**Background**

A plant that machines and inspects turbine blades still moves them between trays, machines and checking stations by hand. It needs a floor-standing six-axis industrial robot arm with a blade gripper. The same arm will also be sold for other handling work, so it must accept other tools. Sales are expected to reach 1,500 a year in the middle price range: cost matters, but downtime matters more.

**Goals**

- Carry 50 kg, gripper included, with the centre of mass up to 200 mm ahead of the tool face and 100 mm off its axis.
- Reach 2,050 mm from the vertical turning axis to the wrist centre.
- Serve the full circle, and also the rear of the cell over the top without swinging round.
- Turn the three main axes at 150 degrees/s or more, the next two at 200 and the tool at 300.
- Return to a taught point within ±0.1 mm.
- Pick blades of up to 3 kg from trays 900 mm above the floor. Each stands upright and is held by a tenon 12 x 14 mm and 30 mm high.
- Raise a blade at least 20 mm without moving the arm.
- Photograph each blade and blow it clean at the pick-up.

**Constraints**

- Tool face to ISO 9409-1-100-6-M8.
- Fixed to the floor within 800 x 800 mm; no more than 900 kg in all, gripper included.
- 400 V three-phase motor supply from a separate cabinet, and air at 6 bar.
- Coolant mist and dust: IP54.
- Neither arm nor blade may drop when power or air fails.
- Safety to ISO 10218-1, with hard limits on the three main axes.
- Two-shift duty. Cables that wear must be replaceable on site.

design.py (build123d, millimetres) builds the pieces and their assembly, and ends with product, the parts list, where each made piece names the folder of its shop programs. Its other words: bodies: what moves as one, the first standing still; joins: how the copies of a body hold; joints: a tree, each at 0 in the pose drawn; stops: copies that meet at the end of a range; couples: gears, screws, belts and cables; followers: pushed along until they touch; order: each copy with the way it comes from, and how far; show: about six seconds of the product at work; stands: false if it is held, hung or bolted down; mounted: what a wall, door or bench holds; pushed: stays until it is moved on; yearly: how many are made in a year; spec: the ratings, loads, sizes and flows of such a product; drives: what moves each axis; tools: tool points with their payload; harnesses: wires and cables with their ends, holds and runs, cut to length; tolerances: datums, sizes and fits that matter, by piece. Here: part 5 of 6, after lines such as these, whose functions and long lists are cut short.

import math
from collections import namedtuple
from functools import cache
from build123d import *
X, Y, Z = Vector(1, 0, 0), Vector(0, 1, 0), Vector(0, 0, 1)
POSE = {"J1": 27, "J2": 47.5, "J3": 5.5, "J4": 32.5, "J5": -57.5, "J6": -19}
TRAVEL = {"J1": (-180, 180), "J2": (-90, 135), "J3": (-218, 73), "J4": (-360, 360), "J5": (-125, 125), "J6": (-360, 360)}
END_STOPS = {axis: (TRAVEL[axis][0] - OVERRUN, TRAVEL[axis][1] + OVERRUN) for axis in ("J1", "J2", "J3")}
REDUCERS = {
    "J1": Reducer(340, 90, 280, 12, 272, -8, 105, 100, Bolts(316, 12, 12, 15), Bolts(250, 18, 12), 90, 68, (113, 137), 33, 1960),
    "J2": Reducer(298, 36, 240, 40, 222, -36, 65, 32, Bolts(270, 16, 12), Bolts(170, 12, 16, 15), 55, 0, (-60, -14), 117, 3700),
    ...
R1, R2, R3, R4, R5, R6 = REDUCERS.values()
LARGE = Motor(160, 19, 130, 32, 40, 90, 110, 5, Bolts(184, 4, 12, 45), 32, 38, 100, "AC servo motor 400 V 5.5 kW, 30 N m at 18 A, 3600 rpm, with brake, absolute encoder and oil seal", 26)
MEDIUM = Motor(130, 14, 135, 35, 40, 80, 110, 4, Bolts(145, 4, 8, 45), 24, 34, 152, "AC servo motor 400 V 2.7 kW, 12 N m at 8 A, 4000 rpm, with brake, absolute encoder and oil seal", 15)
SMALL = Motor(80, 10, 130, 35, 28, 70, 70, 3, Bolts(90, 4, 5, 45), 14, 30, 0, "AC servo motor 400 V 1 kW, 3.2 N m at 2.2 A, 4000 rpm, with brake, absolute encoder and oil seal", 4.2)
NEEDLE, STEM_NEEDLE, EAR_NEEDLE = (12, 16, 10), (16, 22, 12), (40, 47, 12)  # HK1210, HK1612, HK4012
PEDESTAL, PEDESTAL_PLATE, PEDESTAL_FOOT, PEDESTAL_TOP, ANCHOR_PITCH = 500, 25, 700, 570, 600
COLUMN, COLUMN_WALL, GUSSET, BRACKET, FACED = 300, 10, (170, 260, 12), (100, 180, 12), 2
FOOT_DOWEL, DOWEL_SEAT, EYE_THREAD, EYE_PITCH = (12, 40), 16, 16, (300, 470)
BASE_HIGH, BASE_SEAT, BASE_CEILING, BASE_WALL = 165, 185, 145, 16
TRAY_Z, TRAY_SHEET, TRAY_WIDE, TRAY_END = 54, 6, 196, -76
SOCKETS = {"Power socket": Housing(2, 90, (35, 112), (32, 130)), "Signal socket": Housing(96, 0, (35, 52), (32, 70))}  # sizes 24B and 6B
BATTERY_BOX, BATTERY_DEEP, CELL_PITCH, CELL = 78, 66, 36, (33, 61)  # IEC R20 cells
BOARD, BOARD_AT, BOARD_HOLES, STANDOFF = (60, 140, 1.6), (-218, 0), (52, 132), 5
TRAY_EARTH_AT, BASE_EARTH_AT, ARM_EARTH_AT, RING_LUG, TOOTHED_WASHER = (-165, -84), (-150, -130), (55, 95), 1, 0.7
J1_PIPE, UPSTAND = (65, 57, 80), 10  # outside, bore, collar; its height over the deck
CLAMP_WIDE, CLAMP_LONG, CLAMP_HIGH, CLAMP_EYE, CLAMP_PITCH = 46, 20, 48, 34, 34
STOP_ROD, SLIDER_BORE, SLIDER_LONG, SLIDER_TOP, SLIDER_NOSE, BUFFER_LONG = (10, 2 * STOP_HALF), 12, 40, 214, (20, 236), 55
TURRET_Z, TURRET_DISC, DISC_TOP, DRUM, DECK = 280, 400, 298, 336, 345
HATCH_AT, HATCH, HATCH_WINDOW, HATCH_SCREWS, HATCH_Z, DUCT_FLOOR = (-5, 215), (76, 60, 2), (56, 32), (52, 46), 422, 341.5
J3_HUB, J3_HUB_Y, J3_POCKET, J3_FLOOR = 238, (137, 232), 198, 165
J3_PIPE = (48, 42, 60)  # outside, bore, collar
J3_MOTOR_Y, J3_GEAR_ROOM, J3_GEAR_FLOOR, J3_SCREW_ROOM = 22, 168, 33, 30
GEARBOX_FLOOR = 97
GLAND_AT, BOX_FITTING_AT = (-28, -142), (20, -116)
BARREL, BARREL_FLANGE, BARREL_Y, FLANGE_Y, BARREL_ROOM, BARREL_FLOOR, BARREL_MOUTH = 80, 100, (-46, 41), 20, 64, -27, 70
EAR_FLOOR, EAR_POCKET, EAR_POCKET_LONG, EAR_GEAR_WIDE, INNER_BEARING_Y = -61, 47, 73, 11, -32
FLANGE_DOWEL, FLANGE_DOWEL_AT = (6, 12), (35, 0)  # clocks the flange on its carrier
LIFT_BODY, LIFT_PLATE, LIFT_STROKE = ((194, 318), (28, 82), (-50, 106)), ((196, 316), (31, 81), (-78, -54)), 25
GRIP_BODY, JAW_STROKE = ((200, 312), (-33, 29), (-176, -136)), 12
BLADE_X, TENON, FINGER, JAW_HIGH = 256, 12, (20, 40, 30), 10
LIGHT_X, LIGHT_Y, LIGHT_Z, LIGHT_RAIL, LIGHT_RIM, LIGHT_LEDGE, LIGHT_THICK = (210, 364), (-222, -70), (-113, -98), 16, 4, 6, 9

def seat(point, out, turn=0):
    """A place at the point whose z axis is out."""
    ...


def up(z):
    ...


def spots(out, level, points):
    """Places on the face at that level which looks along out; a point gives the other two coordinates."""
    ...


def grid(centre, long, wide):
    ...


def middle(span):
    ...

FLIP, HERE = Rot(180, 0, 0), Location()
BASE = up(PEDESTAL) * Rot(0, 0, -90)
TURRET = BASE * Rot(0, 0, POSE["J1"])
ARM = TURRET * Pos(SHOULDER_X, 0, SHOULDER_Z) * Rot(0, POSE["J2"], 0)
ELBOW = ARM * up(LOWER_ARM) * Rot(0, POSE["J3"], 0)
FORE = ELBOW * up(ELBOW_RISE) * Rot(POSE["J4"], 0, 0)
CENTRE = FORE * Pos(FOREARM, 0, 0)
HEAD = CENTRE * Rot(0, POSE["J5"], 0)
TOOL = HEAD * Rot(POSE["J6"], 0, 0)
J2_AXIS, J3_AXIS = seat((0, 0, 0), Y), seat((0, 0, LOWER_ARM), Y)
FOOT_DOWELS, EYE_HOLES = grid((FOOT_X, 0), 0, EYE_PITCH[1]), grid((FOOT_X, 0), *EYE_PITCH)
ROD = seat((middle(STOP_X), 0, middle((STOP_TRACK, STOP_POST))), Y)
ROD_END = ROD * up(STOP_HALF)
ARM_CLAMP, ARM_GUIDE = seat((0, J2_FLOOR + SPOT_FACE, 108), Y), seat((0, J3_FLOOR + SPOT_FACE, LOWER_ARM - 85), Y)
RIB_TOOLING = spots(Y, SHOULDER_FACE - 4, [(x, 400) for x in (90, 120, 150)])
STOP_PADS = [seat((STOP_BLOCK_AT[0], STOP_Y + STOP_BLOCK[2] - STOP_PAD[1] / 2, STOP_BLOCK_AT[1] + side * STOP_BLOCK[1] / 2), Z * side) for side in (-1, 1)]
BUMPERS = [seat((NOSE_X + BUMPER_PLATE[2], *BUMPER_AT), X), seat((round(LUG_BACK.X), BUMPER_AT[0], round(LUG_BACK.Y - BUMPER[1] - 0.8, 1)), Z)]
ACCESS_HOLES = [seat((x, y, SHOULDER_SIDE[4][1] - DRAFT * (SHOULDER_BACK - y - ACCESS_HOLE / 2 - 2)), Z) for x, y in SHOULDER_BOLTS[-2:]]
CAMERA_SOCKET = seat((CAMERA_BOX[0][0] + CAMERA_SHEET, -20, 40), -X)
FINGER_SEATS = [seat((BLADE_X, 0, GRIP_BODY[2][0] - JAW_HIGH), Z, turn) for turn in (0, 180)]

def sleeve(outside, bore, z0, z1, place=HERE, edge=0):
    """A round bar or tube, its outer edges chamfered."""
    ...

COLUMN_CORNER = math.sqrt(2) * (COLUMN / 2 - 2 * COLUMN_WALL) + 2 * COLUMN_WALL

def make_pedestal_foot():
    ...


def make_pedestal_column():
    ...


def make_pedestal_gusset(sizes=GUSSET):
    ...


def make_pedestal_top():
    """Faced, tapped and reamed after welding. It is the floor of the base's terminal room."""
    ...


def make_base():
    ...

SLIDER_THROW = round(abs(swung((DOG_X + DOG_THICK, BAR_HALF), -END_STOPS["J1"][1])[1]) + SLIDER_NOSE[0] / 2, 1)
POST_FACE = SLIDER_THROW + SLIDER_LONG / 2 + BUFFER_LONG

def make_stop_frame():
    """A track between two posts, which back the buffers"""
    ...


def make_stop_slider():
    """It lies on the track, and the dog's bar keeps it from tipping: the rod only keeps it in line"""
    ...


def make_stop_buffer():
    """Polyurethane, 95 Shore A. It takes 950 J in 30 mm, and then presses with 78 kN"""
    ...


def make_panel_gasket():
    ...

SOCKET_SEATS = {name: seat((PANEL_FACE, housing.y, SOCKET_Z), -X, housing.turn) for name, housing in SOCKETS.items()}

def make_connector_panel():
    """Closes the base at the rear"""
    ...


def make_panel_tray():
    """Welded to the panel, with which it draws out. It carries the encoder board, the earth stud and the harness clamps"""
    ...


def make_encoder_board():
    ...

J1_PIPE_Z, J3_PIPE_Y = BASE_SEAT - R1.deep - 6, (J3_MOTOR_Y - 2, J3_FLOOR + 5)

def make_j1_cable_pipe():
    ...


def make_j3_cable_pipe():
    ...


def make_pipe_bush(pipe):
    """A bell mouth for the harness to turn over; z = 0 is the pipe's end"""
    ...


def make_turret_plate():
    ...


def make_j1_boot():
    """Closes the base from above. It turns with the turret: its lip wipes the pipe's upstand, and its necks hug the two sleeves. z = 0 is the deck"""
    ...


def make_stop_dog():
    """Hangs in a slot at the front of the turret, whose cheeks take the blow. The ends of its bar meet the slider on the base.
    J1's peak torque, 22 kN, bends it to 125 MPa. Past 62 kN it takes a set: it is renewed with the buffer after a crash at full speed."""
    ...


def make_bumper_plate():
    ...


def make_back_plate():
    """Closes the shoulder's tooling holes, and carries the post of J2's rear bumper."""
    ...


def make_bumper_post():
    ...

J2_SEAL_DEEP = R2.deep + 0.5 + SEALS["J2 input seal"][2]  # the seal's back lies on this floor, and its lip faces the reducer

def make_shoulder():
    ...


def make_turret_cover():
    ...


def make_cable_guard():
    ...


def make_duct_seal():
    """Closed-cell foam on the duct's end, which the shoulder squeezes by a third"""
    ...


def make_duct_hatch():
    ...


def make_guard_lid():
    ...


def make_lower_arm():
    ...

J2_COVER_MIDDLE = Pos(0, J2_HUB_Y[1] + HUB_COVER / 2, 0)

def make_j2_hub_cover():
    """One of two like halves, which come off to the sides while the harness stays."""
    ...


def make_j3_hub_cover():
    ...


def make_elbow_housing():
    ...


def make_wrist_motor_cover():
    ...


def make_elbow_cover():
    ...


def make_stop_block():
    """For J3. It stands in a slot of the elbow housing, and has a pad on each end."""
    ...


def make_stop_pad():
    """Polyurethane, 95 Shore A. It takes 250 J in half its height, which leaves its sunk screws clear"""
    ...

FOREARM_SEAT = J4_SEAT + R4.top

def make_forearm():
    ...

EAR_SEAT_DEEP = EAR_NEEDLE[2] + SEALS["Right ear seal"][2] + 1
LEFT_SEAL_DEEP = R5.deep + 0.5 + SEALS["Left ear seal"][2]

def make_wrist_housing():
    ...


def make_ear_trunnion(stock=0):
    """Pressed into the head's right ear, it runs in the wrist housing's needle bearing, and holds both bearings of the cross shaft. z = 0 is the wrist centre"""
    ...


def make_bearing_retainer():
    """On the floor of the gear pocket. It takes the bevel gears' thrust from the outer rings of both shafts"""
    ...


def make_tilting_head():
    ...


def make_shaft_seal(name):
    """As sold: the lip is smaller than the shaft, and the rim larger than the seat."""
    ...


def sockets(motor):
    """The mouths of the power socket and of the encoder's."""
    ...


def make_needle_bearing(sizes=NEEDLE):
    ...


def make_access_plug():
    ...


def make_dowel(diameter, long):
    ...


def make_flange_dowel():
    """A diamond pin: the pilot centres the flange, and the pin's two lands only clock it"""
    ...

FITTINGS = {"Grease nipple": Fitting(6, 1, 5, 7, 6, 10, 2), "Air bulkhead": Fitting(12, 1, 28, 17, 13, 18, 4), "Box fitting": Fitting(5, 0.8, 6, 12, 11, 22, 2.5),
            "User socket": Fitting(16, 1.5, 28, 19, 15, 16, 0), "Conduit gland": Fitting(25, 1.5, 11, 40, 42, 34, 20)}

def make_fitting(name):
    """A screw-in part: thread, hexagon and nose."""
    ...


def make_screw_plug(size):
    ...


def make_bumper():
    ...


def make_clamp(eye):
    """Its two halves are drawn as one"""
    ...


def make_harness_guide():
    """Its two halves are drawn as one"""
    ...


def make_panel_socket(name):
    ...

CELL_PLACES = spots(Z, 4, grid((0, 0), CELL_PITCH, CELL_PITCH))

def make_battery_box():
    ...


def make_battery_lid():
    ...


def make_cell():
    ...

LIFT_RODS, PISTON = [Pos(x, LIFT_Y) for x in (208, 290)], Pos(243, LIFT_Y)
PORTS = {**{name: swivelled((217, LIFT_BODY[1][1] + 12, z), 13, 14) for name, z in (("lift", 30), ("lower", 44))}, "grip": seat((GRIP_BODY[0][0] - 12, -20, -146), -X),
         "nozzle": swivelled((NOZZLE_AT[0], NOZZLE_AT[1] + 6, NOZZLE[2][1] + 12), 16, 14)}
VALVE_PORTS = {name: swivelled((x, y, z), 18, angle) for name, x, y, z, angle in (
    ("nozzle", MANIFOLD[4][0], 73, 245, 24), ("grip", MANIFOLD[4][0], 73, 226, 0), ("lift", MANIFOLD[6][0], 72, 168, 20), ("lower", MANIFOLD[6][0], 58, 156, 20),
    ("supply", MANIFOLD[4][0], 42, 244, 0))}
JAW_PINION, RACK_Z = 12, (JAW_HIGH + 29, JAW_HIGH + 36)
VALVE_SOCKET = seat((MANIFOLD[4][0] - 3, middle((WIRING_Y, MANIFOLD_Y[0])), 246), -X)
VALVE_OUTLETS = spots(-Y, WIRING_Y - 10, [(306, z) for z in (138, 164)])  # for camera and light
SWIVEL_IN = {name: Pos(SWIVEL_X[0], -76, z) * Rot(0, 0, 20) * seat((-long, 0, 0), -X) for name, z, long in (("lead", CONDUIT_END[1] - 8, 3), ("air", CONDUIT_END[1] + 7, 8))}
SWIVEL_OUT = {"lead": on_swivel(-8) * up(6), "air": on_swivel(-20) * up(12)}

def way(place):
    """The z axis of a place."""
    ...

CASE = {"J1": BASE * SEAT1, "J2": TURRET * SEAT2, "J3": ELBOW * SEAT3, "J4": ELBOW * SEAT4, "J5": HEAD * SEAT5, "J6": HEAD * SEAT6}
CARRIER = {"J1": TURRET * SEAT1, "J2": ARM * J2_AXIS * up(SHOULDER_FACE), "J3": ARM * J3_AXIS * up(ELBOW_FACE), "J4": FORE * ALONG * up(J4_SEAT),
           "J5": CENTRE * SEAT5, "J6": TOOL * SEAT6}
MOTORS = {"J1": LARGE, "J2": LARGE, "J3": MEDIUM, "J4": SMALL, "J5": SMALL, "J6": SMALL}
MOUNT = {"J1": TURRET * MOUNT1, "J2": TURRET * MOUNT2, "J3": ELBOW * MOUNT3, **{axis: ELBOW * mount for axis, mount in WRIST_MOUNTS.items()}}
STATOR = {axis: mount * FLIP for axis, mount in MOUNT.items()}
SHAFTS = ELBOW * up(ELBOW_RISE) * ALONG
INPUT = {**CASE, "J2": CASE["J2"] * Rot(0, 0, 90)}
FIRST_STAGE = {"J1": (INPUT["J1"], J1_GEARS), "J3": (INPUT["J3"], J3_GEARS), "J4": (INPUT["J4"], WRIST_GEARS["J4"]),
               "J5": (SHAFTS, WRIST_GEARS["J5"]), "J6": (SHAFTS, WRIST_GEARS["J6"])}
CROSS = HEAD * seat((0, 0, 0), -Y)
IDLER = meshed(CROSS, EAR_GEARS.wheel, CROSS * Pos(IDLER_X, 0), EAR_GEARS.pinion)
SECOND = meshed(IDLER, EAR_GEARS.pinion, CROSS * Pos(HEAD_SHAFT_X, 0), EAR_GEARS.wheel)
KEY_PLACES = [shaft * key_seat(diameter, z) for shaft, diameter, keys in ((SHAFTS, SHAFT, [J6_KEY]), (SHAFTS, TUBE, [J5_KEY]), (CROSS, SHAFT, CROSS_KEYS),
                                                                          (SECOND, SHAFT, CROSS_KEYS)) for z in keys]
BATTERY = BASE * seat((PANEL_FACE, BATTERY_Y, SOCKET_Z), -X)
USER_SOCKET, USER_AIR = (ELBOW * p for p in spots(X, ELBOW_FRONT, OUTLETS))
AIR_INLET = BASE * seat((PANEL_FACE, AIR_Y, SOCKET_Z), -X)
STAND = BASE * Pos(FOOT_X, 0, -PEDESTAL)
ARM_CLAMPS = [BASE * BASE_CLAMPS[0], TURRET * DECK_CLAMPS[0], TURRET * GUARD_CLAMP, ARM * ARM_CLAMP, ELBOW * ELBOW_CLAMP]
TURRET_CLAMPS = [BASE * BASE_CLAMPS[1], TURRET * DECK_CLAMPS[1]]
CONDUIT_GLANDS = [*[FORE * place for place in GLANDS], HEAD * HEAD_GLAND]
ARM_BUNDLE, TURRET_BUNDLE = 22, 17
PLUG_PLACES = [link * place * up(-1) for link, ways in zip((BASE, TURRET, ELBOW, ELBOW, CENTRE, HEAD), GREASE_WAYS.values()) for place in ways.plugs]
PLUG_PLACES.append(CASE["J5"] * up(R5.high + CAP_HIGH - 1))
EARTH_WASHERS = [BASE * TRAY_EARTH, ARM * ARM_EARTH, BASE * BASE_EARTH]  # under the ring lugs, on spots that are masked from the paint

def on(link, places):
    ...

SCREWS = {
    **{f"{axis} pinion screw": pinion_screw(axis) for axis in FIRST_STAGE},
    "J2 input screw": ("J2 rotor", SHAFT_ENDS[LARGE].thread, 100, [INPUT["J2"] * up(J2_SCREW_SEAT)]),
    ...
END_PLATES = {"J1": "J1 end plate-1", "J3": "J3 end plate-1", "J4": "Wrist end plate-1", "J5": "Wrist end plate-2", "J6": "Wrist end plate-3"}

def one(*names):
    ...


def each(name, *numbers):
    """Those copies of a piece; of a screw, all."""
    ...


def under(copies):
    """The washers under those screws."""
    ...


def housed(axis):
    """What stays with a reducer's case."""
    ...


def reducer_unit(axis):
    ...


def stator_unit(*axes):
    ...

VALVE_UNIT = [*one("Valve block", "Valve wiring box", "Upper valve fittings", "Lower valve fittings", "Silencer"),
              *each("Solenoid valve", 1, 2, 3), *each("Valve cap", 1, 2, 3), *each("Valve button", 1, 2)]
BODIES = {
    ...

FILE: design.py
    "head": one("Tilting head", "Gear cover", "Gear cover gasket", "Wrist cap", "Idler pin", "Ear trunnion", "Bearing retainer", "Left ear seal") + housed("J5") + housed("J6")
    + each("Bearing 6001 outer", 2, 3, 4, 5) + each("Bearing spacer", 1, 2) + each("Grease plug", 8, 9, 10, 11) + one("Conduit plate", "Swivel housing")
    + ["Grease nipple-4", "Conduit gland-3", "Gland nut-3"],
    "tool": one("Tool flange", "Flange dowel", "J6 reducer carrier", "Centring ring", "Adapter plate", "Gripper web", "Front plate", "Top plate", "Hose tab", "Swivel hub", "Light frame", "Camera hood",
                "Camera back", "Camera", "Camera glass", "Panel light", "Nozzle", "Lift cylinder") + VALVE_UNIT + ["Dowel-3"] + each("Camera box nut", 1, 2, 3, 4),
    "lift": one("Lift ram", "Spacer block", "Slide plate", "Gripper body", "Blade"),
    "front jaw": ["Jaw-1", "Finger-1", "Finger pad-1"],
    "rear jaw": ["Jaw-2", "Finger-2", "Finger pad-2"],
    "jaw pinion": one("Jaw pinion"),
    **{f"{axis} rotor": one(f"{axis} motor rotor", f"{axis} pinion") + [END_PLATES[axis]] for axis in FIRST_STAGE},
    "J2 rotor": one("J2 motor rotor", "J2 reducer input"),
    "J1 input": one("J1 reducer input", "J1 centre gear"),
    "J3 input": one("J3 reducer input", "J3 centre gear"),
    "J4 input": one("J4 reducer input", "J4 gear"),
    "J5 input": one("J5 reducer input", "J5 bevel gear"),
    "J6 input": ["J6 reducer input-1", "J6 bevel gear-3"],
    "J5 shaft": one("J5 shaft", "J5 gear", "J5 bevel pinion", "Bearing 6005 inner", "Shaft bush", "Snap ring 35", "J6 pinion seal") + ["Key-2"]
    + [copy for name in ("Bearing 6807 inner", "Needle bearing", "Stem bearing", "Snap ring 25", "Pinion shim", "J6 shaft seal") for copy in each(name, 1, 2)],
    "J6 shaft": one("J6 shaft", "J6 gear", "J6 bevel pinion", "Bearing 6001 inner", "Thrust washer", "Snap ring 16", "Key"),
    "cross shaft": one("Cross shaft", "Ear gear", "J6 bevel gear") + each("Bearing 6001 inner", 2, 3) + each("Key", 3, 4) + ["Bevel shim-1"],
    "idler": ["Idler gear-1", "Needle bearing-3"],
    "head shaft": ["Cross shaft-2", "Ear gear-2", "J6 bevel gear-2"] + each("Bearing 6001 inner", 4, 5) + each("Key", 5, 6) + ["Bevel shim-2"],
}
for screw, (holder, *_) in SCREWS.items():
    BODIES[holder] += each(screw) + under(each(screw))


BUFFERS = {"J2": [["Lower arm-1", "Bumper-2"], ["Lower arm-1", "Bumper-1"]], "J3": [["Stop pad-2", "Lower arm-1"], ["Stop pad-1", "Lower arm-1"]]}


def hinge(name, carrier, place, moves=None):
    travel = {"range": [end - POSE[name] for end in (END_STOPS if name in BUFFERS else TRAVEL)[name]]} if name in TRAVEL else {}
    return {"name": name, "type": "hinge", "on": carrier, "moves": moves or name, "at": list(place.position), "axis": list(way(place)), **travel}


def slide(name, carrier, place, stroke, start=0):
    return {"name": name, "type": "slide", "on": carrier, "moves": name, "at": list(place.position), "axis": list(way(place)), "range": [start, stroke]}


CHAIN = ["base", "turret", "lower arm", "elbow", "forearm", "head", "tool"]
JOINTS = [
    *[hinge(axis, carrier, CASE[axis] * up(REDUCERS[axis].high / 2), moves) for axis, carrier, moves in zip(POSE, CHAIN, CHAIN[1:])],
    *[hinge(f"{axis} rotor", "turret" if motor is LARGE else "elbow", STATOR[axis] * up(-motor.stator / 2)) for axis, motor in MOTORS.items()],
    *[hinge(f"{axis} input", carrier, INPUT[axis] * up(11)) for axis, carrier in zip(FIRST_STAGE, ("turret", "elbow", "elbow", "head", "head"))],
    hinge("J5 shaft", "elbow", SHAFTS * up(FOREARM_SEAT)),
    hinge("J6 shaft", "elbow", SHAFTS * up(GEARBOX_FLOOR)),
    *[hinge(name, "head", place * up(-EAR_FLOOR)) for name, place in (("cross shaft", CROSS), ("idler", IDLER), ("head shaft", SECOND))],
    slide("lift", "tool", TOOL * PISTON * FLIP, LIFT_STROKE),
    slide("J1 stop", "base", BASE * ROD, SLIDER_THROW, -SLIDER_THROW),
    hinge("jaw pinion", "lift", TOOL * FINGER_SEATS[0] * up(RACK_Z[0])),
    *[slide(name, "lift", TOOL * place * seat((TENON, 0, JAW_HIGH + 18), X), JAW_STROKE) for name, place in zip(("front jaw", "rear jaw"), FINGER_SEATS)],
]


def reduction(follows, axis, sense=-1):
    """The input turns against the carrier; where the case is the output, sense is 1. J1's motor rides with the carrier, which adds a turn."""
    ratio = REDUCERS[axis].ratio + (axis == "J1")
    return {"follows": follows, "drive": axis, "ratio": sense * ratio, "between": one(f"{axis} reducer input", f"{axis} reducer carrier"), "unit": True}


def first_stage(axis, drive, wheel):
    place, pair = FIRST_STAGE[axis]
    return {"follows": f"{axis} rotor", "drive": drive, "ratio": -round(way(place).dot(way(STATOR[axis]))) * pair.wheel / pair.pinion, "between": one(f"{axis} pinion", wheel)}


def mitre(follows, drive, *between):
    return {"follows": follows, "drive": drive, "ratio": 1, "between": list(between), "unit": True}


# The wrist's shafts are concentric. Against the elbow the J5 shaft turns by 42 J5 + J4 and the J6 shaft by 59 J6 + J5 + J4, and the controller drives them so.
COUPLES = [
    reduction("J1 input", "J1"), first_stage("J1", "J1 input", "J1 centre gear"),
    reduction("J2 rotor", "J2"),
    reduction("J3 input", "J3", 1), first_stage("J3", "J3 input", "J3 centre gear"),
    reduction("J4 input", "J4"), first_stage("J4", "J4 input", "J4 gear"),
    reduction("J5 input", "J5", 1),
    # The J5 shaft turns 1:1 with the input as the forearm sees it: the reducer's 41 turns and the head's own one
    {**mitre("J5 shaft", "J5", *one("J5 bevel pinion", "J5 bevel gear")), "ratio": R5.ratio + 1}, first_stage("J5", "J5 shaft", "J5 gear"),
    reduction("J6 input", "J6"), mitre("head shaft", "J6 input", *each("J6 bevel gear", 2, 3)),
    {"follows": "idler", "drive": "head shaft", "ratio": -1, "between": ["Idler gear-1", "Ear gear-2"]},
    {"follows": "cross shaft", "drive": "idler", "ratio": -1, "between": ["Ear gear-1", "Idler gear-1"]},
    mitre("J6 shaft", "cross shaft", *one("J6 bevel pinion", "J6 bevel gear")), first_stage("J6", "J6 shaft", "J6 gear"),
    {"follows": "jaw pinion", "drive": "front jaw", "ratio": -math.degrees(2 / JAW_PINION), "between": one("Jaw pinion", "Jaw"), "unit": True},
    {"follows": "rear jaw", "drive": "jaw pinion", "ratio": -math.radians(JAW_PINION / 2), "between": ["Jaw-2", "Jaw pinion-1"], "unit": True},
]
RATINGS = {"J1": (1960, 4500, 175), "J2": (3000, 7000, 175), "J3": (1200, 3000, 175), "J4": (230, 600, 250), "J5": (220, 560, 250), "J6": (150, 350, 355)}
DRIVES = [
    # J6's motor turns with J4 as well as with J5
    *[{"joint": axis, "by": one(f"{axis} motor stator", f"{axis} motor rotor"), "rated": rated, "peak": peak, "speed": speed, "brake": True,
       **{"J5": {"with": "J4"}, "J6": {"with": "J5"}}.get(axis, {})} for axis, (rated, peak, speed) in RATINGS.items()],
    {"joint": "lift", "by": one("Lift cylinder", "Lift ram"), "rated": 400, "peak": 400, "speed": 200},
    {"joint": "front jaw", "by": one("Gripper body", "Jaw"), "rated": 400, "peak": 400, "speed": 100},
]
STOPS = [
    *[{"joint": axis, "at": end - POSE[axis], "between": pair} for axis, pairs in BUFFERS.items() for end, pair in zip(END_STOPS[axis], pairs)],
    # J1 ends where its dog has pushed the slider to one of these, at 182 degrees each way
    *[{"joint": "J1 stop", "at": side * SLIDER_THROW, "between": ["Stop slider-1", f"Stop buffer-{k}"]} for k, side in ((1, -1), (2, 1))],
    *[{"joint": "lift", "at": end, "between": one("Lift ram", "Lift cylinder")} for end in (0, LIFT_STROKE)],
    *[stop for k, name in ((1, "front jaw"), (2, "rear jaw")) for stop in ({"joint": name, "at": 0, "between": [f"Finger pad-{k}", "Blade-1"]},
                                                                           {"joint": name, "at": JAW_STROKE, "between": [f"Jaw-{k}", "Gripper body-1"]})],
]


def joined(how, holder, *copies):
    return [[name, holder, how] for name in copies]


JOINS = [
    *joined("weld", "Pedestal column-1", "Pedestal foot-1", "Pedestal top-1", *each("Pedestal gusset", 1, 2, 3, 4), *each("Pedestal bracket", 1, 2, 3, 4)),  # MAG fillets
    *joined("weld", "Pedestal top-1", *each("Pedestal bracket", 1, 2, 3, 4)),
    *joined("weld", "Back plate-1", "Bumper post-1"),
    *joined("weld", "Pedestal foot-1", *each("Pedestal gusset", 1, 2, 3, 4)),
    *joined("weld", "Connector panel-1", "Panel tray-1"),
    *joined("weld", "Camera back-1", "Camera hood-1"),  # TIG
    *joined("glue", "Camera hood-1", "Camera glass-1"),  # a bead of silicone
    *joined("glue", "Cable guard-1", "Duct seal-1"),  # self-adhesive
    *[[f"Finger pad-{k}", f"Finger-{k}", "glue"] for k in (1, 2)],
    *joined("press", "Pedestal top-1", *each("Foot dowel", 1, 2)),
    *joined("press", "Stop frame-1", "Stop rod-1"),
    *joined("press", "Stop rod-1", *each("Stop buffer", 1, 2)),
    *joined("press", "Junction box-1", *each("Box nut", 1, 2, 3, 4)),
    *joined("press", "Camera back-1", *each("Camera box nut", 1, 2, 3, 4)),
    *joined("press", "Base-1", "J1 cable pipe-1"),
    *joined("snap", "J1 cable pipe-1", "J1 pipe bush-1"),
    *joined("press", "Turret plate-1", "J1 pipe seal-1", "Dowel-1", "Dowel-2"),
    *joined("press", "Shoulder-1", "J2 input seal-1", *each("Access plug", 1, 2)),
    *joined("press", "Lower arm-1", "J3 cable pipe-1"),
    *joined("snap", "J3 cable pipe-1", *each("J3 pipe bush", 1, 2)),
    *joined("press", "Elbow housing-1", "J3 pipe seal-1", "Bearing 6001 outer-1"),
    *joined("press", "Forearm-1", "Dowel-4", "J5 shaft seal-1"),
    *joined("press", "Wrist housing-1", "Right ear seal-1", "Ear bearing-1", "Pinion sleeve-1"),
    *joined("press", "Pinion sleeve-1", *each("Bearing 6807 outer", 1, 2), "J5 pinion seal-1"),
    *joined("press", "Tilting head-1", "Idler pin-1", "Ear trunnion-1", "Left ear seal-1", *each("Bearing 6001 outer", 4, 5)),
    *joined("press", "J6 reducer carrier-1", "Flange dowel-1"),
    *joined("press", "Tool flange-1", "Dowel-3"),
    # The keyed gears on the motors and reducers are shrunk on at 150 C, so that no force goes through these units
    *[[f"{axis} pinion-1", f"{axis} motor rotor-1", "press"] for axis in FIRST_STAGE],
    *[[*BODIES[f"{axis} input"], "press"] for axis in FIRST_STAGE],
    # On the wrist's shafts the keys drive, and retaining compound backs the press
    *joined("press", "J5 shaft-1", "J5 gear-1", "Bearing 6005 inner-1", *each("Needle bearing", 1, 2), *each("J6 shaft seal", 1, 2), "Shaft bush-1", "Key-2"),
    *joined("press", "J5 bevel pinion-1", *each("Bearing 6807 inner", 1, 2), *each("Stem bearing", 1, 2), "J6 pinion seal-1"),
    *joined("press", "J6 shaft-1", "J6 gear-1", "Bearing 6001 inner-1", "Key-1"),
    *[join for name in ("cross shaft", "head shaft") for join in joined("press", *BODIES[name][:-1])],
    *joined("press", *BODIES["idler"]),
    *joined("snap", "J5 shaft-1", *each("Snap ring 25", 1, 2)),
    *joined("snap", "J5 bevel pinion-1", "Snap ring 35-1"),
    *joined("snap", "J6 bevel pinion-1", "Snap ring 16-1"),
]


# ======== Order of assembly
def toward(link, direction):
    return way(link * seat((0, 0, 0), direction))


def put(copies, link, direction, travel):
    return {"put": [copies] if isinstance(copies, str) else copies, "from": list(toward(link, direction)), "travel": travel}


def lead(copies, link, *moves):
    """A step with several straight moves, from its place outward."""
    return {"put": copies, "path": [list(toward(link, move.normalized()) * move.length) for move in moves]}


def screw_in(name):
    """One step for each direction that these screws come from."""
    _, _, long, places = SCREWS[name]
    steps = {}
    for copy, place in zip(each(name), places):
        steps.setdefault(tuple(round(c, 5) for c in way(place)), []).append(copy)
    return [{"put": parts, "from": list(out), "travel": long + 5} for out, copies in steps.items() for parts in (under(copies), copies) if parts]


def screw_in_sideways(name, link):
    """Screws that are set into their holes from the left and from the right, and then driven straight."""
    _, _, long, places = SCREWS[name]
    sides = [(link.inverse() * place).position.Y for place in places]
    halves = {side: [copy for copy, y in zip(each(name), sides) if side * (y - middle((min(sides), max(sides)))) > 0] for side in (-1, 1)}
    return [{"put": parts, "path": [list(way(places[0]) * (long + 2)), list(toward(link, Y) * 150 * side)]}
            for side, copies in halves.items() for parts in (under(copies), copies) if parts]


def group(name, first, *steps):
    return {"group": name, "steps": [{"put": [first] if isinstance(first, str) else first}, *steps]}


def rings(name, k):
    return [f"Bearing {name} inner-{k}", f"Bearing {name} outer-{k}"]


def key_in(k):
    return put(f"Key-{k}", KEY_PLACES[k - 1], Z, 10)


def plugs_in(*numbers):
    return [put(f"Grease plug-{k}", PLUG_PLACES[k - 1], Z, 12) for k in numbers]


def motor_in(axis):
    unit = stator_unit(axis) + one(f"{axis} motor rotor")
    gear, screw = ("pinion", "pinion screw") if axis in FIRST_STAGE else ("reducer input", "input screw")
    plate = [put(END_PLATES[axis], STATOR[axis], Z, 40)] if axis in END_PLATES else []
    return [group(f"{axis} motor", unit, put(f"{axis} {gear}-1", STATOR[axis], Z, 70), *plate, *screw_in(f"{axis} {screw}")), put(f"@{axis} motor", MOUNT[axis], Z, 400)]


def reducer_in(axis, gear, side):
    return [group(f"{axis} reducer", reducer_unit(axis), put(gear, CASE[axis], side, 60)), put(f"@{axis} reducer", CASE[axis], Z, 900)]


def shaft_cartridge(k):
    """A cross shaft with its two bearings, their spacer and the ear gear's key."""
    return [f"Cross shaft-{k}", put(rings("6001", 2 * k), HEAD, -Y, 50), put(f"Bearing spacer-{k}", HEAD, -Y, 50), put(rings("6001", 2 * k + 1), HEAD, -Y, 40), key_in(2 * k + 2)]

# The clamps' upper halves go on once the harness lies in them: in the base with the tray drawn out, in the duct through its hatch.
# A shaft that meets a seal from the lip's side goes in under a fitting cone, which also covers its spline and grooves.
# The grease plugs are opened again for filling
ORDER = [
    {"put": ["Base-1"]}, *plugs_in(1), put("J1 cable pipe-1", BASE, Z, 60), put("J1 pipe bush-1", BASE, -Z, 170),
    *reducer_in("J1", "J1 centre gear-1", Z), *screw_in("J1 case bolt"),
    put("Stop frame-1", BASE, Z, 60), *screw_in("Stop frame bolt"), put(["Stop slider-1", *each("Stop buffer", 1, 2)], BASE, Z, 40), put("Stop rod-1", BASE, Y, 370),
    group("turret plate", "Turret plate-1", put(each("Dowel", 1, 2), TURRET, Z, 30)),
    put("@turret plate", TURRET, Z, 120), *screw_in("J1 output bolt"), put(["J1 pipe seal-1", "Grease nipple-1"], TURRET, Z, 30),
    put("J1 boot-1", TURRET, Z, 30), *screw_in("Boot screw"), put("Turret clamp-2", TURRET, Z, 30), put(each("Turret clamp screw", 3, 4), TURRET, Z, 65),
    *motor_in("J1"), *screw_in("J1 motor bolt"), put("Shoulder-1", TURRET, Z, 300), *screw_in_sideways("Shoulder bolt", TURRET),
    put(each("Access plug", 1, 2), TURRET, Z, 70), put(each("Tooling plug", 1, 2, 3), TURRET, Y, 60),
    put(one("Stop dog", "Bumper plate"), TURRET, X, 40), *screw_in("Dog bolt"), *screw_in("Bumper bolt"), put("Bumper-1", TURRET, X, 30),
    put("Grease nipple-2", TURRET, -Y, 120), *plugs_in(2), put("J2 input seal-1", TURRET, Y, 70), put(reducer_unit("J2"), TURRET, Y, 150), *screw_in("J2 case bolt"),
    put("Lower arm-1", ARM, Y, 100), *screw_in("J2 output bolt"), put("Arm clamp-4", ARM, Y, 160), *screw_in("Arm clamp screw"),
    *motor_in("J2"), *screw_in("J2 motor bolt"),
    group("guard", "Cable guard-1", put("Duct seal-1", TURRET, -Y, 10)), put("@guard", TURRET, Y, 400), *screw_in("Guard bolt"),
    put("Arm clamp-3", TURRET, Y, 60), put(each("Turret clamp screw", 5, 6), TURRET, Y, 65),
    put("Arm clamp-2", TURRET, Z, 100), put(each("Turret clamp screw", 1, 2), TURRET, Z, 100),
    group("rear bumper", "Back plate-1", put("Bumper post-1", TURRET, Y, 20), put("Bumper-2", TURRET, Z, 30)),
    lead(["@rear bumper"], TURRET, Y * 1, X * -200), *screw_in("Back plate bolt"),
    group("elbow", "Elbow housing-1", put(["J3 pipe seal-1", "Grease nipple-3"], ELBOW, -Y, 150), *plugs_in(3), *reducer_in("J3", "J3 centre gear-1", -Z), *screw_in("J3 case bolt"),
          put("Arm clamp-5", ELBOW, -Y, 100), *screw_in("Elbow clamp screw"), *motor_in("J3"), *screw_in("J3 motor bolt"),
          put(["User socket-1", "Air bulkhead-2"], ELBOW, X, 30),
          group("stop block", "Stop block-1", put("Stop pad-1", ELBOW, -Z, 10), put("Stop pad-2", ELBOW, Z, 10), *screw_in("Stop pad screw")),
          put("@stop block", ELBOW, Y, 80), *screw_in("Stop block bolt"), *plugs_in(4, 5), put(rings("6001", 1), ELBOW, X, 90)),
    put("@elbow", ARM, -Y, 60), *screw_in("J3 output bolt"), put("J3 cable pipe-1", ARM, Y, 230),
    lead(["J3 pipe bush-1"], ELBOW, Y * -24, Z * -200), put(["J3 pipe bush-2", "Harness guide-1"], ARM, Y, 100), *screw_in("Guide screw"),
    group("inner shaft", "J6 shaft-1", key_in(1), put("J6 gear-1", ELBOW, -X, 40)), put("@inner shaft", ELBOW, X, 100),
    group("outer shaft", "J5 shaft-1", put("Shaft bush-1", ELBOW, X, 400), put("J6 shaft seal-1", ELBOW, -X, 20), put("J6 shaft seal-2", ELBOW, X, 30),
          put("Needle bearing-1", ELBOW, -X, 20), put("Needle bearing-2", ELBOW, X, 30), key_in(2), put("J5 gear-1", ELBOW, -X, 30)),
    put("@outer shaft", ELBOW, X, 900), *reducer_in("J4", "J4 gear-1", -Z), *screw_in("J4 case bolt"),
    *motor_in("J4"), *motor_in("J5"), *motor_in("J6"), *screw_in("Wrist motor bolt"),
    put("Snap ring 25-1", FORE, X, 700), put(rings("6005", 1), FORE, X, 700), put("Snap ring 25-2", FORE, X, 700),
    group("forearm", "Forearm-1", put("J5 shaft seal-1", FORE, -X, 40)), put("@forearm", FORE, X, 720), *screw_in_sideways("J4 output bolt", FORE), put("Dowel-4", FORE, X, 60),
    group("wrist", "Wrist housing-1", put("Ear bearing-1", FORE, -Y, 30), put("Right ear seal-1", FORE, -Y, 20), *plugs_in(6, 7),
          group("pinions", "J5 bevel pinion-1", put("Stem bearing-1", FORE, X, 20), put("Stem bearing-2", FORE, -X, 50), put("Pinion shim-1", FORE, -X, 120),
                put(rings("6807", 1), FORE, -X, 120), group("sleeve", "Pinion sleeve-1", put("J5 pinion seal-1", FORE, -X, 30)), put("@sleeve", FORE, -X, 120),
                put(rings("6807", 2), FORE, -X, 20), put("Pinion shim-2", FORE, -X, 20), put("Snap ring 35-1", FORE, -X, 20),
                put("Thrust washer-1", FORE, X, 20), put("J6 bevel pinion-1", FORE, X, 120), put("Snap ring 16-1", FORE, -X, 50), put("J6 pinion seal-1", FORE, -X, 50)),
          put("@pinions", FORE, -X, 150)),
    put("@wrist", FORE, X, 60), *screw_in_sideways("Wrist bolt", FORE),
    group("head", "Tilting head-1", *plugs_in(8, 9, 10), lead(["J6 bevel gear-2"], HEAD, Y * 15, X * 60), put("Idler pin-1", HEAD, -Y, 40), put("Left ear seal-1", HEAD, Y, 30),
          group("head shaft", *shaft_cartridge(2), put("Bevel shim-2", HEAD, Y, 30), key_in(5)), put("@head shaft", HEAD, -Y, 80)),
    put("@head", HEAD, X, 200),
    group("trunnion", *shaft_cartridge(1), put("Ear trunnion-1", HEAD, Y, 60), put("Bevel shim-1", HEAD, Y, 30), key_in(3), put("J6 bevel gear-1", HEAD, Y, 30)),
    put("@trunnion", HEAD, -Y, 80), put("Bearing retainer-1", HEAD, -Y, 30), *screw_in("Retainer screw"), put(each("Ear gear", 1, 2), HEAD, -Y, 30),
    group("idler", "Idler gear-1", put("Needle bearing-3", HEAD, Y, 20)), put("@idler", HEAD, -Y, 30),
    put("Gear cover gasket-1", HEAD, -Y, 20), put("Gear cover-1", HEAD, -Y, 20), *screw_in("Gear cover screw"), put("Grease nipple-4", HEAD, -Y, 20),
    *reducer_in("J5", "J5 bevel gear-1", -Z), *screw_in("J5 output bolt"), put("Wrist cap-1", HEAD, Y, 30), *screw_in("J5 case bolt"), *plugs_in(11),
    *reducer_in("J6", "J6 bevel gear-3", -Z), *screw_in("J6 case bolt"), put("Flange dowel-1", TOOL, X, 20), put("Tool flange-1", TOOL, X, 30), *screw_in("J6 output bolt"),
    put("Toothed washer-2", ARM, Y, 160), *screw_in("Arm earth stud"), put("Toothed washer-3", BASE, -Z, 160), put("Base earth stud-1", BASE, -Z, 160),
    group("panel", "Connector panel-1", put("Panel tray-1", BASE, X, 20), put("Panel gasket-1", BASE, X, 200),
          put(one(*SOCKETS, "Battery box", "Air bulkhead"), BASE, -X, 30), *screw_in("Socket screw"),
          put(each("Board spacer", 1, 2, 3, 4) + one("Arm clamp", "Turret clamp", "Toothed washer"), BASE, Z, 110), put("Encoder board-1", BASE, Z, 110),
          *screw_in("Board screw"), *screw_in("Base clamp screw"), *screw_in("Earth stud")),
    put("@panel", BASE, -X, 240), *screw_in("Panel screw"),
    put(each("Cell", 1, 2, 3, 4), BASE, -X, 70), put("Battery lid-1", BASE, -X, 20), *screw_in("Battery lid screw"),
    lead(["J2 hub cover-1"], ARM, Y * 1, X * 320), lead(["J2 hub cover-2"], ARM, Y * 1, X * -320), put("J3 hub cover-1", ARM, Y, 20),
    lead(each("Hub cover screw", 1, 2, 3), ARM, Y * 15, X * 320), lead(each("Hub cover screw")[3:], ARM, Y * 15, X * -320),
    put("Guard lid-1", TURRET, Y, 80), *screw_in("Guard lid screw"), lead(["Duct hatch-1"], TURRET, Z * 6, X * -200), *screw_in("Hatch screw"),
    put("Turret cover-1", TURRET, -Y, 200), *screw_in("Turret cover screw"),
    lead(["Wrist motor cover-1"], ELBOW, X * -30, Z * 260), put("Elbow cover-1", ELBOW, -Y, 300),
    put(each("Elbow cover screw", 1, 2, 3, 6), ELBOW, Y, 200), lead(each("Elbow cover screw", 4, 5), ELBOW, X * 65, Y * -150),
    group("pedestal", "Pedestal foot-1", put("Pedestal column-1", BASE, Z, 50), put(each("Pedestal gusset", 1, 2, 3, 4), BASE, Z, 470),
          put(each("Pedestal bracket", 1, 2, 3, 4), BASE, Z, 200), put("Pedestal top-1", BASE, Z, 50), put(each("Foot dowel", 1, 2), BASE, Z, 30)),
    put("@pedestal", BASE, -Z, 50), *screw_in("Foot bolt"),  # the arm is hoisted onto the anchored pedestal
    group("junction box", "Junction box-1", lead(each("Box nut", 1, 2, 3, 4), FORE, Z * 5, Y * 150),
          put(["Conduit gland-1", "Box fitting-1"], FORE, X, 20), put("Conduit gland-2", FORE, -X, 20),
          put(one("Gland nut", "Fitting nut"), FORE, -X, 15), put("Gland nut-2", FORE, X, 15)),
    put("Box plate-1", FORE, -Z, 30), put("@junction box", FORE, -Z, 30), *screw_in("Box screw"),
    put(["Centring ring-1", "Dowel-3"], TOOL, X, 30),
    group("frame", "Adapter plate-1", put("Gripper web-1", TOOL, X, 20), *screw_in("Web screw"), put("Hose tab-1", TOOL, Y, 20), *screw_in("Tab screw"),
          put(one("Swivel hub", "Swivel housing"), TOOL, -X, 70), *screw_in("Swivel screw")),
    put("@frame", TOOL, X, 60), *screw_in("Tool bolt"),
    group("conduit plate", "Conduit plate-1", put("Conduit gland-3", HEAD, -Y, 20), put("Gland nut-3", HEAD, Y, 20)),
    put("@conduit plate", HEAD, -Y, 40), *screw_in("Conduit plate screw"), *screw_in("Swivel arm screw"),
    put("Front plate-1", TOOL, X, 20), *screw_in("Front plate screw"),
    group("camera box", "Camera back-1", put(each("Camera box nut", 1, 2, 3, 4), TOOL, X, 140), put("Camera hood-1", TOOL, X, 140)),
    put("@camera box", TOOL, X, 20), *screw_in("Camera box screw"),
    put("Camera-1", TOOL, -Z, 220), *screw_in("Camera screw"), put("Camera glass-1", TOOL, -Z, 30),
    put(one("Lift cylinder", "Lift ram"), TOOL, Y, 80), *screw_in("Cylinder screw"),
    group("valves", "Top plate-1", put(VALVE_UNIT, TOOL, Z, 20), *screw_in("Valve screw")), put("@valves", TOOL, Z, 50), *screw_in("Top plate screw"),
    group("light", "Light frame-1", put(one("Panel light", "Nozzle"), TOOL, Z, 100), *screw_in("Light screw")), put("@light", TOOL, -Z, 120), *screw_in("Frame screw"),
    group("hand", ["Gripper body-1", "Jaw-1", "Jaw-2", "Jaw pinion-1"], put(each("Finger", 1, 2), TOOL, -Z, 20), *screw_in("Front finger screw"), *screw_in("Rear finger screw"),
          put(each("Finger pad", 1, 2), TOOL, -Z, 40), put("Slide plate-1", TOOL, Z, 20), *screw_in("Gripper screw")),
    put("Spacer block-1", TOOL, -Z, 60), put("@hand", TOOL, -Z, 60), *screw_in("Spacer screw"),
    put("Junction lid-1", FORE, -Z, 110), *screw_in("Box lid screw"), put("Blade-1", TOOL, -Z, 40),
]


# ======== Wiring, of which only the conduit and the gripper's hoses and cable show
# All rails come from the controller's cabinet, whose stop circuit cuts the drives and the brakes' supply:
#   400 V three-phase from the six-axis amplifier, by the power socket: U, V, W and PE to each motor (without end 18 A at J1 and J2, 8 A at J3, 2.2 A at the wrist)
#   PE also goes to studs of its own on the panel's tray, the base and the lower arm; turret and elbow are earthed by their motors' flanges
#   90 V, 0.3 A a brake, from the amplifier's brake outputs, by the power socket: a pair in each motor's plug
#   5 V, 0.6 A from the amplifier, by the signal socket and the encoder board: a cable of three twisted pairs to each encoder
#   The encoder cables' screens end on pins of their own, and the board leads them through its brass spacers to the earthed tray
#   6 V, 0.2 mA from the four cells, by the encoder board and the same cables: keeps the encoders' counts
#   24 V, 0.8 A and four outputs from the controller's I/O, by the signal socket and the elbow's user socket: valves, camera and light
#   Air, 6 bar, from the base's inlet by the elbow's outlet to the valves
#   The tool's cores and its air cross J5 in the conduit, and J6 in the rotary feed-through
ENCODER_PINS = {axis: [f"{axis}_SD+", f"{axis}_SD-", f"{axis}_5V", "GND", "BACKUP", "GND", "SCREEN"] for axis in MOTORS}
UPLINK_PINS = [name for nets in ENCODER_PINS.values() for name in nets[:2]] + ["+5V", "GND", "+5V", "GND", "SCREEN"]
USER_PINS = ["+24V", "0V", "LIFT", "GRIP", "BLOW", "LIGHT", "CAM+", "CAM-"]
CORE_COLOURS = ["white", "brown", "green", "yellow", "grey", "pink", "blue", "red"]  # DIN 47100
MOTOR_LEADS = {LARGE: ("M23 6", "4 mm2", 18), MEDIUM: ("M17 6", "1.5 mm2", 8), SMALL: ("M17 6", "0.75 mm2", 2.2)}


def spot(link, *point):
    return [round(c, 2) for c in (link * Pos(*point)).position]


def trail(link, *points):
    return [spot(link, *point) for point in points]


def end(copy, by, place, **more):
    return {"on": copy, "by": by, "at": spot(place, 0, 0), "out": list(way(place)), "row": list(toward(place, X)), **more}


def clamped(copy, place):
    return {"by": copy, "at": spot(place, 0, 0, CLAMP_EYE), "along": list(toward(place, Y))}


def breakout(link, point, along):
    return {"at": spot(link, *point), "along": list(toward(link, along))}


def tied(*via):
    return {"via": list(via), "cover": "ties"}


def sleeved(*via):
    return {"via": list(via), "cover": "sleeve"}


def socket_rear(name, pins):
    rear = BASE * SOCKET_SEATS[name] * up(-14) * FLIP
    return end(f"{name}-1", "spring", rear, pins={str(n): spot(rear, *pin) for n, pin in enumerate(pins, 1)}, keyed="by the size of its housing")


def earth_lug(copy, k, out):
    face = EARTH_WASHERS[k] * up(TOOTHED_WASHER)
    return end(copy, "ring M6", face, out=list(out), row=list(way(face)))


def paired_cable(start, finish, nets):
    """Twisted pairs under a wrapped screen, whose drain wire is the last of the nets. Torsion grade: 450 degrees each way on half a metre."""
    colours = [CORE_COLOURS[n % 8] for n in range(len(nets) - 1)] + ["screen"]
    return {"kind": f"{len(nets) // 2}x2x0.14 screened twisted pair robot cable", "from": start, "to": finish,
            "cores": [[net, str(n), str(n), colour, 0.1] for n, (net, colour) in enumerate(zip(nets, colours), 1)]}


def motor_ends(axis):
    power, encoder = on(STATOR[axis], sockets(MOTORS[axis]))
    angled = {"exit": list(toward(ELBOW, X)), "row": list(toward(ELBOW, Y))} if axis == "J3" else {}
    return {f"{axis} power": end(f"{axis} {POWER_SOCKET_ON[MOTORS[axis]]}-1", MOTOR_LEADS[MOTORS[axis]][0], power, keyed=f"marked {axis}", **angled),
            f"{axis} encoder": end(f"{axis} encoder-1", "M12 8", encoder, keyed=f"marked {axis}", **angled),
            f"{axis} board": {"board": "Encoder board-1", "ref": axis, "keyed": f"marked {axis}"}}


def motor_wires(k, axis):
    _, size, amps = MOTOR_LEADS[MOTORS[axis]]
    cores = [(f"{axis}_U", size, "brown", amps), (f"{axis}_V", size, "black", amps), (f"{axis}_W", size, "grey", amps), ("PE", size, "green-yellow", 0),
             (f"{axis}_BRAKE+", "AWG24", "red", 0.3), (f"{axis}_BRAKE-", "AWG24", "blue", 0.3)]
    return [[net, f"power.{6 * k + n}", f"{axis} power.{n}", f"{section} flex 600 V {colour}", load] for n, (net, section, colour, load) in enumerate(cores, 1)]


def cable(start, finish, nets, first=1):
    return {"kind": f"{len(nets)}x0.14 screened robot cable", "from": start, "to": finish,
            "cores": [[net, str(first + n), str(n + 1), colour, 0.8 if net in USER_PINS[:2] else 0.1] for n, (net, colour) in enumerate(zip(nets, CORE_COLOURS))]}


def hose(start, finish, colour="black"):
    return {"kind": f"{colour} PU hose 6x4", "d": 6, "from": start, "to": finish}


POWER_PINS = [(x, 14.7 * (k - 2.5) + y) for k in range(6) for y in (-3.5, 3.5) for x in (-9, 0, 9)] + [(-9, -50), (9, -50), (0, 50)]
SIGNAL_PINS = [(6 * (n % 4 - 1.5), 6 * (n // 4 - 2.5)) for n in range(28)]
POWER_SOCKET_ON = {LARGE: "motor stator", MEDIUM: "brake", SMALL: "encoder"}
INSIDE = FLIP * up(FITTINGS["Air bulkhead"].stub)
ROBOT_HARNESS = {
    "name": "Robot", "after": "J6 output bolt-1",
    "ends": {"power": socket_rear("Power socket", POWER_PINS), "signal": socket_rear("Signal socket", SIGNAL_PINS), "uplink": {"board": "Encoder board-1", "ref": "J7"},
             "earth": earth_lug("Earth stud-1", 0, -toward(BASE, X)), "arm earth": earth_lug("Arm earth stud-1", 1, toward(ARM, Z)),
             "base earth": earth_lug("Base earth stud-1", 2, toward(BASE, X)),
             "air in": end("Air bulkhead-1", "fitting", AIR_INLET * INSIDE), "air out": end("Air bulkhead-2", "fitting", USER_AIR * INSIDE),
             "user": end("User socket-1", "solder", USER_SOCKET * INSIDE, pitch=1.5, fitted_in_place=True), **{name: plug for axis in MOTORS for name, plug in motor_ends(axis).items()}},
    "holds": {**{name: clamped(f"Arm clamp-{k + 1}", ARM_CLAMPS[k]) for k, name in enumerate(("base", "deck", "guard", "hub", "elbow"))},
              **{name: clamped(f"Turret clamp-{k + 1}", TURRET_CLAMPS[k]) for k, name in enumerate(("tray", "turret"))},
              "wrist motors": breakout(ELBOW, (-80, -90, 112), X)},
    "runs": [
        ["power", 140, "earth"], ["power", 420, *trail(BASE, (-190, -50, 120), (-90, -50, 128), (-25, -85, 132), (-60, -126, 138)), "base earth"],
        tied("power", 205, "base"), tied("power", 205, "tray"), ["signal", 200, "base"], ["air in", 200, "base"],
        ["signal", 395, *trail(BASE, (-200, 105, 108), (-175, 80, 125), (-205, 52, 118)), "uplink"],
        *[[f"{axis} board", long, "tray" if MOTORS[axis] is LARGE else "base"] for axis, long in zip(MOTORS, (125, 130, 155, 140, 130, 125))],
        # Wherever the harness moves it runs in a closed sleeve: in the bore of J1, along J2 in the guard's tube, up the lower arm and in the bore of J3.
        # Each run is laid untwisted at the middle of its axis's travel. A bow in the base lengthens J1's twist, and lets the tray draw right out.
        sleeved("tray", 620, *trail(BASE, (-10, -75, 66), (45, -55, 40), (30, -20, 50), (2, -15, 110), (0, -15, 240)), *trail(TURRET, (0, -15, 335), (0, -15, 365), (18, -45, 395)), "turret"),
        sleeved("base", 760, *trail(BASE, (-10, 80, 66), (50, 60, 40), (32, 18, 50), (0, 12, 110), (0, 12, 240)), *trail(TURRET, (0, 12, 335), (0, 12, 365), (-3, 55, 398)), "deck"),
        tied("deck", 175, *trail(TURRET, (-8, 262, 378), (15, 300, 408)), "guard"),
        sleeved("guard", 375, *trail(TURRET, (115, 306, 525), (150, 255, 565)), *trail(ARM, (0, 195, 0), (0, 148, 40)), "hub"),
        # The guide at the arm's top holds it off the casting, but doesn't grip: J3's twist needs the arm's length
        sleeved("hub", 1046, *trail(ARM, (0, 160, 260), (0, 188, 480), (0, 205, 640), (0, 211, 785), (0, 203, 835), (0, 170, 868), (0, 130, 874), (0, 90, 870)),
                *trail(ELBOW, (0, 55, 0), (0, 20, 0)), "elbow"),
        ["hub", 165, *trail(ARM, (8, 136, 150), (34, 122, 170), (54, 110, 148)), "arm earth"],
        tied("elbow", 215, *trail(ELBOW, (24, -94, 20), (8, -92, 80)), "wrist motors"),
        tied("turret", 245, *trail(TURRET, (50, -165, 395), (90, -185, 430), (122, -150, 445)), "J1 power"),
        ["turret", 240, *trail(TURRET, (44, -165, 405), (48, -165, 470), (52, -140, 515)), "J1 encoder"],
        tied("turret", 170, *trail(TURRET, (70, -152, 378), (125, -150, 378)), "J2 power"),
        ["turret", 240, *trail(TURRET, (70, -185, 388), (135, -222, 425)), "J2 encoder"],
        {**tied("elbow", 225, *trail(ELBOW, (14, -110, 4), (-12, -132, 45), (-32, -132, 85)), "J3 power"), "dressed": True},
        ["elbow", 215, *trail(ELBOW, (16, -125, 0), (-20, -162, 50)), "J3 encoder"],
        ["elbow", 250, *trail(ELBOW, (18, -122, -18), (-14, -132, -50), (-12, -92, -64)), "user"],
        ["elbow", 250, *trail(ELBOW, (18, -112, -25), (-12, -112, -65), (-10, -68, -82)), "air out"],
        *[tied("wrist motors", long, *trail(ELBOW, *points), f"{axis} power") for axis, long, *points in (
            ("J4", 260, (-160, -80, 120), (-190, -20, 170)), ("J5", 200, (-165, -88, 115), (-195, -75, 155)), ("J6", 170, (-160, -90, 118), (-185, -60, 125)))],
        *[["wrist motors", long, *trail(ELBOW, *points), f"{axis} encoder"] for axis, long, *points in (
            ("J4", 270, (-160, -80, 120), (-188, -20, 175)), ("J5", 205, (-155, -88, 115), (-188, -70, 152)), ("J6", 245, (-150, -92, 118), (-180, -55, 125)))],
    ],
    "wires": [["PE", "power.37", "earth.1", "4 mm2 flex green-yellow", 0], ["PE", "power.38", "base earth.1", "4 mm2 flex green-yellow", 0],
              ["PE", "power.39", "arm earth.1", "1.5 mm2 flex green-yellow", 0], *[wire for k, axis in enumerate(MOTORS) for wire in motor_wires(k, axis)]],
    "cables": [*[paired_cable(f"{axis} board", f"{axis} encoder", nets) for axis, nets in ENCODER_PINS.items()], paired_cable("signal", "uplink", UPLINK_PINS),
               cable("signal", "user", USER_PINS, len(UPLINK_PINS) + 1), hose("air in", "air out")],
}
BATTERY_LEADS = {
    "name": "Battery", "after": "Board screw-1",
    "ends": {"box": end("Battery box-1", "lead", BATTERY * FLIP, pitch=3), "board": {"board": "Encoder board-1", "ref": "J8"}},
    "runs": [{"via": ["box", 90, "board"], "cover": "twisted"}],
    "wires": [["+6V", "box.1", "board.1", "AWG24 red", 0.01], ["GND", "box.2", "board.2", "AWG24 black", 0.01]],
}
DRESS_PACK = {
    "name": "Dress pack", "after": "Spacer screw-1",
    "ends": {"user": end("User socket-1", "M12 8", USER_SOCKET * up(FITTINGS["User socket"].high)),
             "air": end("Air bulkhead-2", "fitting", USER_AIR * up(FITTINGS["Air bulkhead"].high)),
             "rings": end("Swivel housing-1", "lead", HEAD * SWIVEL_IN["lead"], pitch=0.6), "way": end("Swivel housing-1", "fitting", HEAD * SWIVEL_IN["air"])},
    "holds": {"outlets": breakout(ELBOW, (215, -78, -52), X),
              **{name: {"by": f"Conduit gland-{k + 1}", "at": spot(CONDUIT_GLANDS[k], 0, 0, 24), "along": list(way(CONDUIT_GLANDS[k]))} for k, name in ((0, "front"), (2, "head"))}},
    "runs": [["user", 80, "outlets"], ["air", 120, "outlets"],
             # A loop below the elbow lets J4 turn; it slides in the box's rear gland
             {"via": ["outlets", 1060, *trail(ELBOW, (330, -110, -90), (400, -190, -40), (330, -205, 55), (245, -110, 55), (262, 8, 38)),
                      *trail(FORE, *[(x, *GLAND_AT) for x in (335, 380, 430, 520)]), "front"], "cover": "braid"},
             # The conduit sweeps under the wrist, and comes into the head beside J5's axis
             {"via": ["front", 645, *trail(HEAD, (-229, -36, 104), (-174, -90, 35), (-90, -160, 5), (-10, -225, 18), (55, -240, 22), (96, -200, 14)), "head"], "cover": "conduit 23"},
             ["head", 95, "rings"], ["head", 87, "way"]],
    "cables": [cable("user", "rings", USER_PINS), hose("air", "way")],
}
TOOL_SUPPLY = {
    "name": "Tool supply", "after": "Spacer screw-1",
    "ends": {"rings": end("Swivel hub-1", "lead", TOOL * SWIVEL_OUT["lead"], pitch=0.6), "way": end("Swivel hub-1", "fitting", TOOL * SWIVEL_OUT["air"]),
             "valves": end("Valve wiring box-1", "M12 8", TOOL * VALVE_SOCKET), "supply": end("Upper valve fittings-1", "fitting", TOOL * VALVE_PORTS["supply"])},
    "holds": {"low": breakout(TOOL, (168, 150, -30), Y), "high": breakout(TOOL, (168, 84, 222), (Y - Z * 0.7).normalized())},
    "runs": [["rings", 68, "low"], ["way", 67, "low"], {"via": ["low", 340, *trail(TOOL, (168, 202, 10), (168, 205, 70), (168, 165, 135)), "high"], "cover": "conduit 13"},
             ["high", 95, "valves"], ["high", 88, "supply"]],
    "cables": [cable("rings", "valves", USER_PINS), hose("way", "supply")],
}


def tool_hose(name, fittings, unit, colour, long, *points):
    return {"name": f"Hose to {name}", "ends": {"valve": end(f"{fittings} valve fittings-1", "fitting", TOOL * VALVE_PORTS[name]), "port": end(unit, "fitting", TOOL * PORTS[name])},
            "runs": [["valve", long, *trail(TOOL, *points), "port"]], "cables": [hose("valve", "port", colour)]}


def tool_cable(name, outlet, plug, nets, long, *points, first=1):
    """The outlets are M12, coding A to IEC 61076-2-101: 24 V on pin 1, 0 V on pin 3, and a switched output on pin 4."""
    return {"name": name, "ends": {"outlet": end("Valve wiring box-1", "M12 4", TOOL * outlet, keyed=f"marked {name}"), "unit": plug},
            "runs": [["outlet", long, *trail(TOOL, *points), "unit"]], "cables": [cable("outlet", "unit", nets, first)]}


LIGHT_LEAD = TOOL * seat((265, LIGHT_Y[1] - 26, LIGHT_Z[1] + LIGHT_THICK), Z)
HARNESSES = [
    ROBOT_HARNESS, BATTERY_LEADS, DRESS_PACK, TOOL_SUPPLY,
    # The loops stand out to the side, where they pass the wrist's cap and the conduit as J6 turns
    tool_hose("nozzle", "Upper", "Nozzle-1", "white", 630, (180, 132, 213), (151, 178, 144), (135, 208, 74), (131, 222, 9), (138, 220, -46), (164, 203, -72), (208, 172, -67), (270, 128, -36)),
    tool_hose("lift", "Lower", "Lift cylinder-1", "white", 365, (155, 115, 158), (138, 165, 105), (134, 186, 50), (146, 165, 20), (172, 120, 26)),
    tool_hose("lower", "Lower", "Lift cylinder-1", "white", 325, (155, 100, 148), (138, 150, 105), (135, 172, 60), (146, 154, 36), (172, 116, 42)),
    tool_hose("grip", "Upper", "Gripper body-1", "black", 630, (190, 60, 208), (178, 15, 165), (208, -25, 125), (215, -84, 45), (180, -102, -35), (148, -78, -96), (150, -38, -138)),
    tool_cable("Camera", VALVE_OUTLETS[0], end("Camera-1", "M12 4", TOOL * CAMERA_SOCKET), ["+24V", "CAM+", "0V", "CAM-"], 190, (285, -78, 110), (262, -45, 55)),
    tool_cable("Light", VALVE_OUTLETS[1], end("Panel light-1", "mould", LIGHT_LEAD), ["0V", "LIGHT"], 295, (290, -98, 110), first=3),
]


if __name__ == "__main__":
    assembly = Compound(children=[
        STAND * make_pedestal_foot(),  # Pedestal foot-1
        STAND * up(PEDESTAL_PLATE) * make_pedestal_column(),  # Pedestal column-1
        *[STAND * Rot(0, 0, 90 * k) * Pos(COLUMN / 2, 0, PEDESTAL_PLATE) * make_pedestal_gusset() for k in range(4)],  # Pedestal gusset
        BASE * make_pedestal_top(),  # Pedestal top-1
        *[STAND * Rot(0, 0, 45 + 90 * k) * Pos(COLUMN_CORNER, 0, PEDESTAL - PEDESTAL_PLATE + FACED) * FLIP * make_pedestal_gusset(BRACKET) for k in range(4)],  # Pedestal bracket
        *[BASE * place * make_dowel(*FOOT_DOWEL) for place in spots(Z, -DOWEL_SEAT, FOOT_DOWELS)],  # Foot dowel
        BASE * make_stop_frame(),  # Stop frame-1
        BASE * make_stop_slider(),  # Stop slider-1
        BASE * ROD_END * FLIP * make_dowel(*STOP_ROD),  # Stop rod-1
        *[BASE * ROD * turn * up(-POST_FACE) * make_stop_buffer() for turn in (HERE, FLIP)],  # Stop buffer
        BASE * make_panel_gasket(),  # Panel gasket-1
        BASE * make_base(),  # Base-1
        BASE * up(J1_PIPE_Z) * make_j1_cable_pipe(),  # J1 cable pipe-1
        BASE * up(BASE_CEILING) * FLIP * make_pipe_bush(J1_PIPE),  # J1 pipe bush-1
        BASE * make_connector_panel(),  # Connector panel-1
        BASE * make_panel_tray(),  # Panel tray-1
        BASE * SOCKET_SEATS["Power socket"] * make_panel_socket("Power socket"),  # Power socket-1
        BASE * SOCKET_SEATS["Signal socket"] * make_panel_socket("Signal socket"),  # Signal socket-1
        *[place * make_fitting("Air bulkhead") for place in (AIR_INLET, USER_AIR)],  # Air bulkhead
        BATTERY * make_battery_box(),  # Battery box-1
        BATTERY * up(BATTERY_DEEP) * make_battery_lid(),  # Battery lid-1
        *[BATTERY * place * make_cell() for place in CELL_PLACES],  # Cell
        *[BASE * place * sleeve(6, 3.2, 0, STANDOFF) for place in spots(Z, TRAY_Z, grid(BOARD_AT, *BOARD_HOLES))],  # Board spacer
        BASE * Pos(*BOARD_AT, TRAY_Z + STANDOFF) * make_encoder_board(),  # Encoder board-1
        *[place * make_clamp(ARM_BUNDLE) for place in ARM_CLAMPS],  # Arm clamp
        *[place * make_clamp(TURRET_BUNDLE) for place in TURRET_CLAMPS],  # Turret clamp
        ARM * ARM_GUIDE * make_harness_guide(),  # Harness guide-1
        TURRET * make_turret_plate(),  # Turret plate-1
        TURRET * up(DECK) * make_shaft_seal("J1 pipe seal"),  # J1 pipe seal-1
        TURRET * up(DECK) * make_j1_boot(),  # J1 boot-1
        TURRET * make_shoulder(),  # Shoulder-1
        CASE["J2"] * up(-J2_SEAL_DEEP) * FLIP * make_shaft_seal("J2 input seal"),  # J2 input seal-1
        TURRET * make_turret_cover(),  # Turret cover-1
        TURRET * make_stop_dog(),  # Stop dog-1
        TURRET * make_bumper_plate(),  # Bumper plate-1
        *[TURRET * place * make_bumper() for place in BUMPERS],  # Bumper
        TURRET * make_back_plate(),  # Back plate-1
        TURRET * make_bumper_post(),  # Bumper post-1
        *[TURRET * place * make_access_plug() for place in ACCESS_HOLES],  # Access plug
        *[TURRET * place * up(-1) * make_screw_plug(8) for place in RIB_TOOLING],  # Tooling plug
        TURRET * Pos(*HATCH_AT, HATCH_Z) * make_duct_hatch(),  # Duct hatch-1
        TURRET * make_cable_guard(),  # Cable guard-1
        TURRET * make_duct_seal(),  # Duct seal-1
        TURRET * make_guard_lid(),  # Guard lid-1
        ARM * make_lower_arm(),  # Lower arm-1
        *[ARM * J2_COVER_MIDDLE * Rot(0, 0, turn) * make_j2_hub_cover() for turn in (0, 180)],  # J2 hub cover
        ARM * J3_AXIS * up(J3_HUB_Y[1]) * make_j3_hub_cover(),  # J3 hub cover-1
        ARM * J3_AXIS * up(J3_FLOOR) * make_j3_cable_pipe(),  # J3 cable pipe-1
        *[ARM * J3_AXIS * up(y) * turn * make_pipe_bush(J3_PIPE) for y, turn in zip(J3_PIPE_Y, (FLIP, HERE))],  # J3 pipe bush
        ELBOW * make_elbow_housing(),  # Elbow housing-1
        ELBOW * seat((0, J3_MOTOR_Y, 0), -Y) * make_shaft_seal("J3 pipe seal"),  # J3 pipe seal-1
        ELBOW * make_elbow_cover(),  # Elbow cover-1
        ELBOW * make_wrist_motor_cover(),  # Wrist motor cover-1
        ELBOW * make_stop_block(),  # Stop block-1
        *[ELBOW * place * make_stop_pad() for place in STOP_PADS],  # Stop pad
        USER_SOCKET * make_fitting("User socket"),  # User socket-1
        FORE * make_forearm(),  # Forearm-1
        CENTRE * make_wrist_housing(),  # Wrist housing-1
        CROSS * up(-BARREL_Y[0] - 1) * make_shaft_seal("Right ear seal"),  # Right ear seal-1
        CASE["J5"] * up(-LEFT_SEAL_DEEP) * FLIP * make_shaft_seal("Left ear seal"),  # Left ear seal-1
        CROSS * up(-BARREL_Y[0] - EAR_SEAT_DEEP) * make_needle_bearing(EAR_NEEDLE),  # Ear bearing-1
        CROSS * make_ear_trunnion(),  # Ear trunnion-1

        HEAD * make_bearing_retainer(),  # Bearing retainer-1
        CARRIER["J6"] * Pos(*FLANGE_DOWEL_AT, R6.top - FLANGE_DOWEL[1] / 2) * make_flange_dowel(),  # Flange dowel-1
        HEAD * make_tilting_head(),  # Tilting head-1
